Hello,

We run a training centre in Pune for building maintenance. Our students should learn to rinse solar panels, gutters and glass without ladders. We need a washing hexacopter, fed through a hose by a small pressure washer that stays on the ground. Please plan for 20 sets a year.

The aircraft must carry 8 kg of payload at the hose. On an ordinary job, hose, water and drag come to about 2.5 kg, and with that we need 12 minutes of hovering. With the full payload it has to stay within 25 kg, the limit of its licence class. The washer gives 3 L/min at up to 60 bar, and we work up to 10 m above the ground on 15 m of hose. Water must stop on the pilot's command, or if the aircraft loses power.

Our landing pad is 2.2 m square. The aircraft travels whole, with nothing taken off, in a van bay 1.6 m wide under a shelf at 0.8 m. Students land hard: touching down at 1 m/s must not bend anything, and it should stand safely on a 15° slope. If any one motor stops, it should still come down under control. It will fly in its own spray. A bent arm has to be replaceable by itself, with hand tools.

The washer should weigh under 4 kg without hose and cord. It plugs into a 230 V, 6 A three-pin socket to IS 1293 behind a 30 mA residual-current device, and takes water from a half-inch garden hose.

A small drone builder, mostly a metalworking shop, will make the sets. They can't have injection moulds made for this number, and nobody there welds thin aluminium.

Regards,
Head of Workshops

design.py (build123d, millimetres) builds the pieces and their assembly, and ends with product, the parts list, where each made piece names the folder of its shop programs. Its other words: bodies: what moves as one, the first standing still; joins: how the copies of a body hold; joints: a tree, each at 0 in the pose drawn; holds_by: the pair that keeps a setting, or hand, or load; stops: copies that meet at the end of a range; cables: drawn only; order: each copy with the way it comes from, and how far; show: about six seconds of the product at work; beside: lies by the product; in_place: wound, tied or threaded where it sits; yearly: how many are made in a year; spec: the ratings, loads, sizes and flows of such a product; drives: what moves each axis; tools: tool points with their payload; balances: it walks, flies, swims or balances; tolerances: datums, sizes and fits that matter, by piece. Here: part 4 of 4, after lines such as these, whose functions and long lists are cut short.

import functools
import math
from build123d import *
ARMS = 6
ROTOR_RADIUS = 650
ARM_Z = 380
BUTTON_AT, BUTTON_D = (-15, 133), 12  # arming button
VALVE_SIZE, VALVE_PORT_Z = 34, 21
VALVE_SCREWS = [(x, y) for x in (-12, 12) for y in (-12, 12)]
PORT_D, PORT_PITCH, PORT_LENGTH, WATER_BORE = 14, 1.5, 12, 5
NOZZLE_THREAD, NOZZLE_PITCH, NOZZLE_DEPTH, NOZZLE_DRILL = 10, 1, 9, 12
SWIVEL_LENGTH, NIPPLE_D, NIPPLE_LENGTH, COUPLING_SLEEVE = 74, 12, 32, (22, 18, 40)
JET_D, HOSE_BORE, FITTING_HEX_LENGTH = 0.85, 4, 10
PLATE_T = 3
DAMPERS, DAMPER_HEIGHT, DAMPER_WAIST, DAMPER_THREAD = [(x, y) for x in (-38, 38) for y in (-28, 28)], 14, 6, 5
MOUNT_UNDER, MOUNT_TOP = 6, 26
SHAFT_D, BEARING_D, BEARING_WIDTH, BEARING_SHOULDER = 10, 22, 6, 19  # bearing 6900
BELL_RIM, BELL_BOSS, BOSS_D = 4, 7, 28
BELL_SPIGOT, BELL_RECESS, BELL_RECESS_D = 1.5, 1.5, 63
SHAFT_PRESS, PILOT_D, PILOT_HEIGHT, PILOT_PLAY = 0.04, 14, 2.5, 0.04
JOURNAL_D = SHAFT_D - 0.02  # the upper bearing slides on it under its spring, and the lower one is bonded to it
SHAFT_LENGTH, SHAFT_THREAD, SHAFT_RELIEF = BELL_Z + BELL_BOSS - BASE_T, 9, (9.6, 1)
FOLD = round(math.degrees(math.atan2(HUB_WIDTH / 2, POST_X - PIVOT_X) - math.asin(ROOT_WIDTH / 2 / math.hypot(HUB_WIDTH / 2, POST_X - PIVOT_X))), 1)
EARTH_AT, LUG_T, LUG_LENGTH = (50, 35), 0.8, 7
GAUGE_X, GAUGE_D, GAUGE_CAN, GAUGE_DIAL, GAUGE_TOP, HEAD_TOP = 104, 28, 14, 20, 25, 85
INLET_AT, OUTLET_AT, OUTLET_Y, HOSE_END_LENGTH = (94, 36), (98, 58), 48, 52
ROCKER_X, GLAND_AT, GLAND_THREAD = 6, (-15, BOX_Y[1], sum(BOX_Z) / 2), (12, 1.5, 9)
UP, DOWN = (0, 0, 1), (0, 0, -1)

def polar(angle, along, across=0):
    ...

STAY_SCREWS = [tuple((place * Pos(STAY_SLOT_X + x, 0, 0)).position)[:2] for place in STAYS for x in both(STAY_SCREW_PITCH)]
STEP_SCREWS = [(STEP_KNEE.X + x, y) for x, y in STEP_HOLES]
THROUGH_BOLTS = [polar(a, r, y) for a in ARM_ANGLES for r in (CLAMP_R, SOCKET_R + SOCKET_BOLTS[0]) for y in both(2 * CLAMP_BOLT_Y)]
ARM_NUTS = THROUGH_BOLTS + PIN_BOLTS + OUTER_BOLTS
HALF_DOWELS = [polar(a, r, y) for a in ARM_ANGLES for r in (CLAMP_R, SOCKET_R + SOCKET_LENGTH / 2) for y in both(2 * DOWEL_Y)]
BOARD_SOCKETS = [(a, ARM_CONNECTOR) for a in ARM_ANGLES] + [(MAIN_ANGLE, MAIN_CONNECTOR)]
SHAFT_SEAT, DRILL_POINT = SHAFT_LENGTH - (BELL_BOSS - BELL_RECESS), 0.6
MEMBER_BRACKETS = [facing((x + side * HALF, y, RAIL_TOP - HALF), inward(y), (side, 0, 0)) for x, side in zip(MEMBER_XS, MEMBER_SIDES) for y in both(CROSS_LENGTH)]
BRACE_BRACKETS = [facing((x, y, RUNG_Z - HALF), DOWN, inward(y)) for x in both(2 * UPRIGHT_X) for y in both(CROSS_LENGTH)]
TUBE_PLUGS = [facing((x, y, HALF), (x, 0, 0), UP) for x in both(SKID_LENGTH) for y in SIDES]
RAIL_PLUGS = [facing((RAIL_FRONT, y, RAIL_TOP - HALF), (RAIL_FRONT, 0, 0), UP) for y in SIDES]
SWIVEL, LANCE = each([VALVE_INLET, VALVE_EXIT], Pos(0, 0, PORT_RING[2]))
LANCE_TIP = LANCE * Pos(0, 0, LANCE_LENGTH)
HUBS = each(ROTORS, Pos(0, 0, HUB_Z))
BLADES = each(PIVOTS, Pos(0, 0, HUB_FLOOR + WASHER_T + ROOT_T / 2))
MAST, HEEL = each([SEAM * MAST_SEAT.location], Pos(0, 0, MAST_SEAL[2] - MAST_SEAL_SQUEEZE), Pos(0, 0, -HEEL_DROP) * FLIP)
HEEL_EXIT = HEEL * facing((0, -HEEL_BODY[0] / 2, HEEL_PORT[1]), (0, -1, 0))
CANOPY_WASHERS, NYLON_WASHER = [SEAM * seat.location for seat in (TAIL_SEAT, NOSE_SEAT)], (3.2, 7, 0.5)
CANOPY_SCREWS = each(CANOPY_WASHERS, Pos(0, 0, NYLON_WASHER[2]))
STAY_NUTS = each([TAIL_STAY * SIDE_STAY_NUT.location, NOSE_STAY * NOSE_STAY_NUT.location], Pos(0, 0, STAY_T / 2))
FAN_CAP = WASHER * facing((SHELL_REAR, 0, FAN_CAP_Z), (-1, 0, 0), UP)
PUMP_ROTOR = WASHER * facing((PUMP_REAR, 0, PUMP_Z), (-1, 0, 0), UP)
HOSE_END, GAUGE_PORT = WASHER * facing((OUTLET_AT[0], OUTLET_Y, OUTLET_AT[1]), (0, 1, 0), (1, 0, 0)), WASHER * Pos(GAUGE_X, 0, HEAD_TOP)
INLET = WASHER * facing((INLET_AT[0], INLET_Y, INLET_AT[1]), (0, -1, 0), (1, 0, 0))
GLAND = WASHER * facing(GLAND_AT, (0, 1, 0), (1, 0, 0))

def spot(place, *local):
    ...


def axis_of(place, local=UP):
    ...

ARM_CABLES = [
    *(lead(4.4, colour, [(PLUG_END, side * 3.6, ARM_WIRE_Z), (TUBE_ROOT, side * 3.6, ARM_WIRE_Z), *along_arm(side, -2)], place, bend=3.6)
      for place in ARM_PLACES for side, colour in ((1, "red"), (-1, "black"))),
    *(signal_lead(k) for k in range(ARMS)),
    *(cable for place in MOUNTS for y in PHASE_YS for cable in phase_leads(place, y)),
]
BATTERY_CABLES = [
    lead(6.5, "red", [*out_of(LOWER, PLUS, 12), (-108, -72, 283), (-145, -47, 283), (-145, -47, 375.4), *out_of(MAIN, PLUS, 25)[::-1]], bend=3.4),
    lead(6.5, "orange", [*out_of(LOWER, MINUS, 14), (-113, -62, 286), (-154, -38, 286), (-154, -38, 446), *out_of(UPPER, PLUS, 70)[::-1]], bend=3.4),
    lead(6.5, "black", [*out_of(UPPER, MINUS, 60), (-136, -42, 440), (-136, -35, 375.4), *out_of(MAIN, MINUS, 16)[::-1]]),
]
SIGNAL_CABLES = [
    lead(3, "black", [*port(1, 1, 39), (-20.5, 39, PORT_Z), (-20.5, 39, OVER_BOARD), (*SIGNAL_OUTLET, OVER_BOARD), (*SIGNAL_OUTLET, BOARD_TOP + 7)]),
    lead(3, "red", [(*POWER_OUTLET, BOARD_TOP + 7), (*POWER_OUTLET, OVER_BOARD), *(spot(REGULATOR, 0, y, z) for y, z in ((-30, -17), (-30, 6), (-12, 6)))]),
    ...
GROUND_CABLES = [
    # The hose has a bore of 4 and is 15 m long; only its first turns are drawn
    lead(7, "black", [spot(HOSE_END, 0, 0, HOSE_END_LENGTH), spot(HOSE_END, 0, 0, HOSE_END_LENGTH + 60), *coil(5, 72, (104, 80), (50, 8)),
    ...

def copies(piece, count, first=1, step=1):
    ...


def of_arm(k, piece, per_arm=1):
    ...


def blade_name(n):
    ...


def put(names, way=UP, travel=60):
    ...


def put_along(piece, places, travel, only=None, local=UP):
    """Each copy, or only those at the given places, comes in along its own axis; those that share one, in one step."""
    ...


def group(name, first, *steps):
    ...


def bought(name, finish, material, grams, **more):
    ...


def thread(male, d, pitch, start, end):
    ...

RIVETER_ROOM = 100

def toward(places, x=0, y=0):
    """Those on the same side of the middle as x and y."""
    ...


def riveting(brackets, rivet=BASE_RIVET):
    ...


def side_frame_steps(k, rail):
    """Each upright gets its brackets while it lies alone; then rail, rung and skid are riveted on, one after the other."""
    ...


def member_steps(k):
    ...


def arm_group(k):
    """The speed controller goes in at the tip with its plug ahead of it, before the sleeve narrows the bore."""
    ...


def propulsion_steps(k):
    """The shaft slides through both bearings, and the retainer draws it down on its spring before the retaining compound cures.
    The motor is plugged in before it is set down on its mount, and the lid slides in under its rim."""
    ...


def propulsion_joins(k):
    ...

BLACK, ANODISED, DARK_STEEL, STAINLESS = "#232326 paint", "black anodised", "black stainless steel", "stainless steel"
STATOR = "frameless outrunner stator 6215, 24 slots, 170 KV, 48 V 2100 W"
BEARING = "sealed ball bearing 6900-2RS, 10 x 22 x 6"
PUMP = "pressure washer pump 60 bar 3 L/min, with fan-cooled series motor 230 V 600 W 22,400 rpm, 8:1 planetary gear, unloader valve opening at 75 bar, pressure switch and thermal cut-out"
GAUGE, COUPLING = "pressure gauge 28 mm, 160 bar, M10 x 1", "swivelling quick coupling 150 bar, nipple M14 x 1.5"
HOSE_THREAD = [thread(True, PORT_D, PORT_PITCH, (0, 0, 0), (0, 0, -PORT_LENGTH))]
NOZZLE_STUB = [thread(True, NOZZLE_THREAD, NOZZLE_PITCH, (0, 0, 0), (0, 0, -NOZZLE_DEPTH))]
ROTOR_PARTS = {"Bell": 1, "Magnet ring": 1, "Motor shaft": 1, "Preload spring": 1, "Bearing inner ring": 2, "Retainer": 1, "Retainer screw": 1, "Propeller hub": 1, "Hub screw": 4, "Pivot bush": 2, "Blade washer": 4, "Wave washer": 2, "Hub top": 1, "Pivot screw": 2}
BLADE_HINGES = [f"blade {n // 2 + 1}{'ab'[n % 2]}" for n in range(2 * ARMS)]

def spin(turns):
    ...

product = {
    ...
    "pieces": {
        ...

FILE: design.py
        "Retainer screw": {"bought": "ISO7380 M4x8", "finish": STAINLESS}, "Hub screw": {"bought": "ISO4762 M3x10", "finish": STAINLESS}, "Pivot screw": {"bought": "ISO7380 M5x16", "finish": STAINLESS},
        "Damper screw": {"bought": "ISO7380 M3x6"}, "Stay nut": {"bought": "CLINCH M3"}, "Stay screw": {"bought": "ISO7380 M3x5"},
        "Canopy screw": {"bought": "ISO7380 M3x6", "finish": STAINLESS}, "Earth screw": {"bought": "ISO7380 M4x6"},
        **{name: {"bought": "TAPPING 3.5x13"} for name in ("Pump screw", "Switch screw", "Shell screw", "Fan cap screw")},
        "Button nut": {"bought": "ISO4035 M12x1"}, "Cord gland": {"bought": "GLAND M12", "finish": "black plastic"},

        "Bearing outer ring": bought(BEARING, "steel", "bearing steel 100Cr6", 6.5),
        "Bearing inner ring": bought(BEARING, "steel", "bearing steel 100Cr6", 3),
        "Preload spring": bought("wave spring 10.1 x 13.5, 1.6 free, 30 N at 1 high", "steel", "stainless spring steel 301", 0.3),
        "Stator core": bought(STATOR, "dark grey paint", "electrical steel M270-35A", 140),
        "Stator winding": bought(STATOR, "copper", "copper", 65),
        "Magnet ring": bought("frameless outrunner rotor 6215, 28 magnets", BLACK, "mild steel S235", 90),
        "Speed controller": bought("brushless speed controller 12S 80 A with 660 uF link capacitors, potted in a round case for 30 mm arms", "aluminium", "aluminium 6063-T6", 85),
        "Phase plug": bought("sleeved bullet plug and socket 4 mm, 70 A", "black plastic", "brass C360", 3),
        "Wave washer": bought("light wave spring washer 8.4 x 16, 1.7 free, 60 N at 0.7 high", STAINLESS, "stainless spring steel 301", 0.3),
        "Blade washer": bought("thrust washer 8.2 x 16 x 0.5", "black plastic", "acetal (POM)", 0.1),
        "Blade CCW": bought("folding propeller blade 24 x 8 CCW, carbon-filled nylon", "#4a4c52 plastic", "PA6-GF30", 36),
        "Blade CW": bought("folding propeller blade 24 x 8 CW, carbon-filled nylon", "#4a4c52 plastic", "PA6-GF30", 36),
        "Grommet": bought("rubber grommet 16 x 14", "black rubber", "rubber EPDM", 0.5),
        "Battery grommet": bought("rubber grommet 34 x 30", "black rubber", "rubber EPDM", 1.8),
        "Seam gasket": bought("self-adhesive closed-cell EPDM sponge strip 2 x 1.5", "black rubber", "foam", 1),
        "Mast seal": bought("rubber sealing washer 12 x 21 x 2", "black rubber", "rubber EPDM", 0.6),
        "Heel grommet": bought("push-in rubber grommet 8 x 6", "black rubber", "rubber EPDM", 0.2),
        "Shelf grommet": bought("rubber grommet 20 x 16", "black rubber", "rubber EPDM", 1.2),
        "Valve grommet": bought("rubber grommet 10.5 x 6.5", "black rubber", "rubber EPDM", 0.5),
        "Tube plug": bought("ribbed plug for square tube 15 x 1.5", "black plastic", "LDPE", 1.2),
        "Rail plug": bought("ribbed plug for square tube 15 x 2", "black plastic", "LDPE", 1),
        "Cable tie": bought("cable tie 3 x 100", "#d9c7a0 plastic", "PA6", 0.4, flexible=True),
        "Arm socket": bought("XT60PW-F board socket 60 A", "yellow plastic", "PA6", 4),
        "Arm plug": bought("XT60 plug 60 A", "yellow plastic", "PA6", 4),
        "Main socket": bought("anti-spark board socket 180 A, 400 A peak", "black plastic", "PA6", 14),
        "Battery plug": bought("anti-spark plug 180 A, 400 A peak", "black plastic", "PA6", 16),
        "Battery": bought("lithium battery 6S 22.2 V 16 Ah 25C, 190 x 76 x 65 in a splash-proof sleeve, with fuse, protection board and thermistor", "#3c3c40 plastic", "PC-ABS V0", 1900),
        "Tray strap": bought("hook-and-loop strap 16 x 650", "#d9642a fabric", "fabric", 11),
        "Battery strap": bought("hook-and-loop strap 16 x 400", "#d9642a fabric", "fabric", 7),
        "Damper": bought("silicone gel bobbin damper 10 x 14, M3, 0.5 N/mm", "black rubber", "silicone", 2,
                         threads=[thread(True, 3, 0.5, (0, 0, 0), (0, 0, -PLATE_T)), thread(False, 3, 0.5, (0, 0, DAMPER_HEIGHT), (0, 0, DAMPER_HEIGHT - DAMPER_THREAD))]),
        # The electronic units are of the splash-proof kind that spraying drones carry, and their leads have sealed plugs
        "Flight controller": bought("IP65 flight controller with gyroscopes, accelerometers, barometer and an isolated switch output, 5 V 2.5 W", "dark grey plastic", "ABS", 50),
        "Regulator": bought("potted step-down regulator 12S to 5 V 5 A", "blue plastic", "ABS", 20),
        "Arming button": bought("sealed push button 12 mm with lamp, 5 V", "red plastic", "PC", 4, threads=[thread(True, BUTTON_D, 1, (0, 0, 0), (0, 0, -12))]),
        "Buzzer": bought("sealed buzzer 5 V", "black plastic", "ABS", 4),
        "Receiver": bought("IP65 radio receiver 2.4 GHz 5 V", "black plastic", "ABS", 14),
        "Telemetry radio": bought("IP65 telemetry radio 868 MHz 5 V", "black plastic", "ABS", 22),
        "Satellite receiver": bought("GNSS receiver with patch antenna and compass, 5 V", "green plastic", "FR4", 24),
        "Water valve": bought("solenoid valve 48 V 12 W, normally closed, 150 bar", "dark grey paint", "brass CW617N", 340,
                              threads=[thread(False, PORT_D, PORT_PITCH, (0, 0, 0), (0, 0, PORT_LENGTH)),
                                       thread(False, PORT_D, PORT_PITCH, (-VALVE_SIZE / 2, 0, VALVE_PORT_Z), (PORT_LENGTH - VALVE_SIZE / 2, 0, VALVE_PORT_Z)),
                                       *(thread(False, 4, 0.7, (x, y, 0), (x, y, 9)) for x, y in VALVE_SCREWS)]),
        "Nozzle": bought("long-throw solid jet nozzle 0 degrees, size 02, 0.85 mm, M10 x 1", "stainless steel", "stainless steel 303", 10, threads=NOZZLE_STUB),
        "Port ring": bought("sealing ring DIN 7603 A 14 x 18 x 1.5", "copper", "copper", 1.3),
        "Small port ring": bought("sealing ring DIN 7603 A 10 x 13.5 x 1", "copper", "copper", 0.6),
        "Hose nipple": bought(COUPLING, "stainless steel", "stainless steel 304", 40, threads=HOSE_THREAD),
        "Hose swivel": bought(COUPLING, "black plastic", "stainless steel 304", 80),
        "Hose end": bought("hose end M14 x 1.5, 150 bar", "black plastic", "stainless steel 304", 40, threads=HOSE_THREAD),
        "Pump motor": bought(PUMP, "aluminium", "aluminium A380", 1850, threads=[thread(False, 4, 0.7, (*EARTH_AT, 0), (*EARTH_AT, -6))]),
        "Earth lug": bought("earth ring lug M4, toothed as a lock washer", "brass", "brass C260", 1),
        "Pump rotor": bought(PUMP, "white plastic", "steel C45", 40),
        "Pump head": bought(PUMP, "black plastic", "PA6-GF30", 300,
                            threads=[thread(False, PORT_D, PORT_PITCH, (OUTLET_AT[0], OUTLET_Y, OUTLET_AT[1]), (OUTLET_AT[0], OUTLET_Y - PORT_LENGTH, OUTLET_AT[1])),
                                     thread(False, NOZZLE_THREAD, NOZZLE_PITCH, (GAUGE_X, 0, HEAD_TOP), (GAUGE_X, 0, HEAD_TOP - NOZZLE_DEPTH))]),
        "Inlet screen": bought("push-in water inlet screen 8 x 30, stainless mesh 0.25", "black plastic", "PP", 0.6),
        "Gauge": bought(GAUGE, "chrome", "brass C360", 30, threads=NOZZLE_STUB),
        "Gauge dome": bought(GAUGE, "clear", "PC", 2),
        "Washer switch": bought("IP65 switch and terminal box with two-pole rocker switch 250 V 6 A and fuse T4 A", "black plastic", "PA6 V0", 30,
                                threads=[thread(False, *GLAND_THREAD[:2], GLAND_AT, (GLAND_AT[0], GLAND_AT[1] - GLAND_THREAD[2], GLAND_AT[2]))]),
        "Mains plug": bought("three-pin mains plug IS 1293, 250 V 6 A, with earth, moulded on 5 m of H05VV-F 3G0.75", "black plastic", "PVC", 50),
    },
    # The bell stays tight on its shaft when it is hot, and the journal never grips the upper bearing.
    "tolerances": {
        "Bell": {"features": [{"at": [SHAFT_D / 2, 0, (BELL_RECESS + BELL_BOSS) / 2], "size": "H6"}]},
        "Motor shaft": {"features": [{"at": [(SHAFT_D + SHAFT_PRESS) / 2, 0, (SHAFT_SEAT + SHAFT_LENGTH) / 2], "size": "h5"}, {"at": [JOURNAL_D / 2, 0, SHAFT_SEAT / 2], "size": "js5"}]},
    },
    "bodies": {
        "frame": ["Lower plate-1"],
        **{f"rotor {k + 1}": [name for piece, count in ROTOR_PARTS.items() for name in of_arm(k, piece, count)] for k in range(ARMS)},
        **{hinge: [blade_name(n)] for n, hinge in enumerate(BLADE_HINGES)},
        "pump rotor": ["Pump rotor-1"],
    },
    "joins": [
        *(join for k in range(ARMS) for join in propulsion_joins(k)),
        *([plug, tube, "press"] for plug, tube in zip(copies("Tube plug", 4) + copies("Rail plug", 2), copies("Skid", 2) * 2 + ["Rail left-1", "Rail right-1"])),
        # Nuts and standoffs are clinched into the sheet; the nuts are of the self-locking kind
        *([part, "Lower plate-1", "press"] for part in copies("Hub nut", 4) + copies("Arm nut", len(ARM_NUTS)) + copies("Standoff", 4)),
        *([dowel, "Lower plate-1", "press"] for dowel in copies("Hub dowel", len(HALF_DOWELS))),
        *([nut, "Deck-1", "press"] for nut in copies("Tray nut", 4)),
        *([nut, holder, "press"] for nut, holder in zip(copies("Stay nut", 2), ("Tail stay-1", "Nose stay-1"))),
        # The small units, the pads and the gasket sit on double-sided tape
        *([f"{unit}-1", "Upper plate-1", "glue"] for unit in ("Regulator", "Buzzer", "Receiver", "Telemetry radio")),
        ["Flight controller-1", "Controller plate-1", "glue"], ["Battery pad-1", "Shelf-1", "glue"], *([pad, "Deck-1", "glue"] for pad in copies("Tray pad", 2)), ["Seam gasket-1", "Canopy-1", "glue"],
        # The straps close with hook and loop, and the tie with its ratchet
        *([band, "Battery-2", "tie"] for band in copies("Battery strap", 2)),
        ["Tray strap-1", "Battery-1", "tie"], ["Tray strap-1", "Battery tray-1", "tie"], ["Cable tie-1", "Upright right-1", "tie"],
        # These plugs too hold by their contacts
        *([plug, socket, "press"] for plug, socket in zip(copies("Battery plug", 3), ("Main socket-1", "Battery-1", "Battery-2"))),
        *([grommet, "Shelf-1", "snap"] for grommet in copies("Shelf grommet", 2)),
        ["Battery grommet-1", "Belly-1", "snap"], ["Valve grommet-1", "Belly-1", "snap"], ["Main socket-1", "Distribution board-1", "solder"],
        ["Heel grommet-1", "Mast heel-1", "press"], ["Mast-1", "Mast socket-1", "glue"], ["Antenna cup-1", "Mast-1", "glue"], ["Satellite receiver-1", "Antenna cup-1", "glue"], ["Antenna dome-1", "Antenna cup-1", "glue"],
        ["Washer grip-1", "Washer cover-1", "glue"], ["Gauge dome-1", "Gauge-1", "press"], ["Inlet screen-1", "Pump head-1", "press"],
    ],
    "joints": [
        *({"name": f"rotor {k + 1}", "type": "hinge", "on": "frame", "moves": f"rotor {k + 1}", "at": spot(place), "axis": UP} for k, place in enumerate(HUBS)),
        *({"name": hinge, "type": "hinge", "on": f"rotor {n // 2 + 1}", "moves": hinge, "at": spot(BLADES[n]), "axis": UP, "range": [-FOLD, FOLD],
           "holds_by": [f"Blade washer-{2 * n + 2}", blade_name(n)]} for n, hinge in enumerate(BLADE_HINGES)),  # the wave washer presses them together, for 0.14 N m
        {"name": "pump", "type": "hinge", "on": "frame", "moves": "pump rotor", "at": spot(PUMP_ROTOR), "axis": axis_of(PUMP_ROTOR)},
    ],
    "stops": [{"joint": hinge, "at": end, "between": [blade_name(n), f"Propeller hub-{n // 2 + 1}"]} for n, hinge in enumerate(BLADE_HINGES) for end in (-FOLD, FOLD)],
    # Direct drives: 170 KV gives 0.056 N m an ampere, so 32 A rated and 59 A peak in the windings, at 6,200 rpm.
    # The pump's drive is its motor's shaft, with the fan: 410 W at 22,400 rpm, which the gear brings to 1.4 N m at 2,800 rpm.
    "drives": [
        *({"joint": f"rotor {k + 1}", "by": [f"Stator core-{k + 1}", f"Magnet ring-{k + 1}"], "rated": 1.8, "peak": 3.3, "speed": 37200} for k in range(ARMS)),
        {"joint": "pump", "by": ["Pump motor-1", "Pump rotor-1"], "rated": 0.175, "peak": 0.325, "speed": 134400},
    ],
    "tools": [{"on": "Hose swivel-1", "at": spot(SWIVEL, 0, 0, SWIVEL_LENGTH), "payload_kg": 8}],
    "balances": True,
    "beside": ["Washer base-1"],
    # Rails
    #   44.4 V, from two 6S packs in series: 50 A in hover, 74 A with the full payload, 340 A for seconds; 8 AWG to the board. The lower pack's plug is the isolator.
    #   44.4 V, board to each 80 A speed controller: 57 A peak; an XT60 plug and two 12 AWG wires in the tube; three phase leads to the stator, which part at bullet plugs in the mount.
    #   44.4 V, fused at 3 A on the board: the regulator alone.
    #   44.4 V, fused at 1 A on the board: the water valve (0.3 A), through the board's transistor; the valve shuts without power.
    #   5 V 5 A, from the regulator: flight controller, and through it the receiver, telemetry radio, satellite receiver and buzzer.
    #   230 V 2.6 A, from an outlet with a 30 mA residual-current device: plug, cord and gland, fuse and two-pole switch in their box, pump motor; earth to the motor's lug.
    # Signals: one lead from the flight controller to each speed controller, and one to the board (pack voltage in, valve command out).
    # The arming button and the radio's motor cut stop all six drives through the flight controller. The rotors have no brakes or encoders.
    "cables": ARM_CABLES + BATTERY_CABLES + SIGNAL_CABLES + GROUND_CABLES,
    "order": [
        *side_frame_steps(0, "Rail left-1"),
        *side_frame_steps(1, "Rail right-1"),
        {"put": ["@side 1"]},
        *member_steps(0),
        *member_steps(1),
        put(copies("Brace", 2), (0, 1, 0), 30),
        *riveting(toward(BRACE_BRACKETS, y=-1)),
        put("@side 2", (0, 1, 0), 40),
        *riveting(toward(MEMBER_BRACKETS + BRACE_BRACKETS, y=1)),
        *put_along("Tube plug", TUBE_PLUGS, 20),
        *put_along("Rail plug", RAIL_PLUGS, 20),
        put("Valve plate-1", travel=20),
        put(copies("Valve rivet", 4), travel=RIVETER_ROOM),
        group("valve", "Water valve-1", *(put(name, (-1, 0, 0)) for name in ("Port ring-2", "Lance-1", "Small port ring-1", "Nozzle-1")),
              put("Port ring-1", DOWN), put(["Hose nipple-1", "Hose swivel-1"], DOWN)),
        put("@valve", travel=SWIVEL_LENGTH + 10),
        put(copies("Valve screw", 4), DOWN),
        group("deck", "Deck-1", put(copies("Tray nut", 4)), put(["Arming button-1", *copies("Tray pad", 2)], DOWN), put("Button nut-1")),
        put("@deck", travel=110),
        put(copies("Plate rivet", 4) + copies("Deck rivet", 4), travel=RIVETER_ROOM),
        {"put": ["Cable tie-1"], "in_place": "tied"},
        group("belly", "Belly-1", put(["Battery grommet-1", "Valve grommet-1"], travel=60)),
        put("@belly"),
        put(copies("Belly ring", 4)),
        put(copies("Hub spacer", 4)),
        group("board", "Distribution board-1", put(copies("Arm socket", ARMS) + ["Main socket-1"])),
        *(arm_group(k) for k in range(ARMS)),
        # Each arm is bolted into its socket as soon as it is laid in.
        group("hub", "Lower plate-1", put(copies("Hub nut", 4) + copies("Hub dowel", len(HALF_DOWELS))), put(copies("Standoff", 4) + copies("Arm nut", len(ARM_NUTS)), DOWN),
              put(copies("Clamp half", ARMS, 1, 2) + copies("Socket half", ARMS, 1, 2)),
              *(put(names) for k in range(ARMS) for names in (f"@arm {k + 1}", f"Socket half-{2 * k + 2}", of_arm(k, "Socket bolt", 2))),
              put(copies("Clamp half", ARMS, 2, 2)), put("Upper plate-1"), put(copies("Crush sleeve", ARMS)), put(copies("Clamp bolt", len(THROUGH_BOLTS)) + copies("Sleeve bolt", ARMS))),
        put("@hub", travel=80),
        put(copies("Hub bolt", 4), DOWN, 50),
        *(step for k in range(ARMS) for step in propulsion_steps(k)),
        put("@board"),
        put(copies("Board screw", 4)),
        *({"put": [name], "path": [[*polar(angle, 8), 0], [0, 0, 12], [*polar(angle, -50), 0], [0, 0, 40]]} for name, (angle, _) in zip(copies("Arm plug", ARMS) + ["Battery plug-1"], BOARD_SOCKETS)),
        group("shelf", "Shelf-1", put(copies("Shelf grommet", 2) + ["Battery pad-1"]), put(copies("Damper", 4)), put("Controller plate-1"), put(copies("Damper screw", 4)), put("Flight controller-1")),
        put("@shelf"),
        put(copies("Shelf screw", 4)),
        put(["Regulator-1", "Buzzer-1", "Receiver-1", "Telemetry radio-1"]),
        group("tail stay", "Tail stay-1", put("Stay nut-1", axis_of(STAY_NUTS[0]), 10)),
        group("nose stay", "Nose stay-1", put("Stay nut-2", axis_of(STAY_NUTS[1]), 10)),
        put("@tail stay"),
        put("@nose stay"),
        put(copies("Side stay", 4) + ["Mast step-1"]),
        put(copies("Stay screw", len(STAY_SCREWS + STEP_SCREWS))),
        {"put": ["Battery tray-1"], "path": [[0, 0, -25], [300, 0, 0]]},
        put(copies("Tray screw", 4), DOWN, 100),
        put("Battery-1", (1, 0, 0), 200),
        {"put": ["Tray strap-1"], "in_place": "tied"},
        put("Battery-2", travel=100),
        {"put": copies("Battery strap", 2), "in_place": "tied"},
        put(copies("Battery plug", 2, 2), (-1, 0, 0), 15),
        group("canopy", "Canopy-1", put("Seam gasket-1", DOWN), put("Mast seal-1", axis_of(MAST)), put("Mast socket-1", axis_of(MAST)),
              put("Mast heel-1", axis_of(HEEL), 30), put("Heel grommet-1", axis_of(HEEL_EXIT), 10),
              *(put(f"{piece}-1", axis_of(MAST)) for piece in ("Mast", "Antenna cup", "Satellite receiver", "Antenna dome"))),
        put("@canopy", travel=130),
        *put_along("Canopy washer", CANOPY_WASHERS, 20),
        *put_along("Canopy screw", CANOPY_SCREWS, 20),
        put(copies("Propeller hub", ARMS)),
        put(copies("Hub screw", 4 * ARMS)),
        put(copies("Pivot bush", 2 * ARMS)),
        put(copies("Blade washer", 2 * ARMS, 1, 2)),
        put([blade_name(n) for n in range(2 * ARMS)]),
        put(copies("Blade washer", 2 * ARMS, 2, 2)),
        put(copies("Wave washer", 2 * ARMS)),
        put(copies("Hub top", ARMS)),
        put(copies("Pivot screw", 2 * ARMS)),
        group("cover", "Washer cover-1", put("Washer grip-1")),
        group("switch box", "Washer switch-1", put("Cord gland-1", axis_of(GLAND), 30)),
        group("washer", "Washer base-1", put(["Pump motor-1", "Pump rotor-1", "Pump head-1"]), put(copies("Pump screw", 4)), put("Earth lug-1"), put("Earth screw-1"),
              put("@switch box"), put(copies("Switch screw", 2)), put("Gauge ring-1"), put(["Gauge-1", "Gauge dome-1"]), put("@cover", travel=80),
              put(copies("Shell screw", 4), DOWN, 70), put("Fan cap-1", axis_of(FAN_CAP)), put(copies("Fan cap screw", 2), axis_of(FAN_CAP)),
              put("Outlet ring-1", axis_of(HOSE_END)), put("Hose end-1", axis_of(HOSE_END)), put("Inlet screen-1", axis_of(INLET))),
        put("@washer", travel=150),
        put("Mains plug-1"),
    ],
    "show": [
        {"move": {hinge: 85 * (-1) ** n for n, hinge in enumerate(BLADE_HINGES)}, "seconds": 1},
        {"move": {**spin(1), **{hinge: 0 for hinge in BLADE_HINGES}}, "seconds": 1.5},
        {"move": {**spin(7), "pump": 2160}, "seconds": 3.5, "steady": True},
    ],
    "spec": {
        # An estimate: 13.6 kg of aircraft with its packs, 0.5 kg of valve and nozzle, and 3 kg of washer.
        "grams": 17100,
        "volts": 44.4,
        "flows": [{"of": "water", "bar": 60, "in": spot(SWIVEL, 0, 0, SWIVEL_LENGTH - 3), "out": spot(LANCE_TIP, 0, 0, 3), "bore": HOSE_BORE}],
        "loads": [{"on": "Motor mount-1", "newtons": 120, "way": UP, "at": [ROTOR_RADIUS, 0, ARM_Z + MOUNT_TOP]}, {"on": "Lance-1", "newtons": 30, "way": [1, 0, 0], "at": spot(LANCE_TIP)},
                  {"in": "Lance-1", "bar": 60}],
    },
}
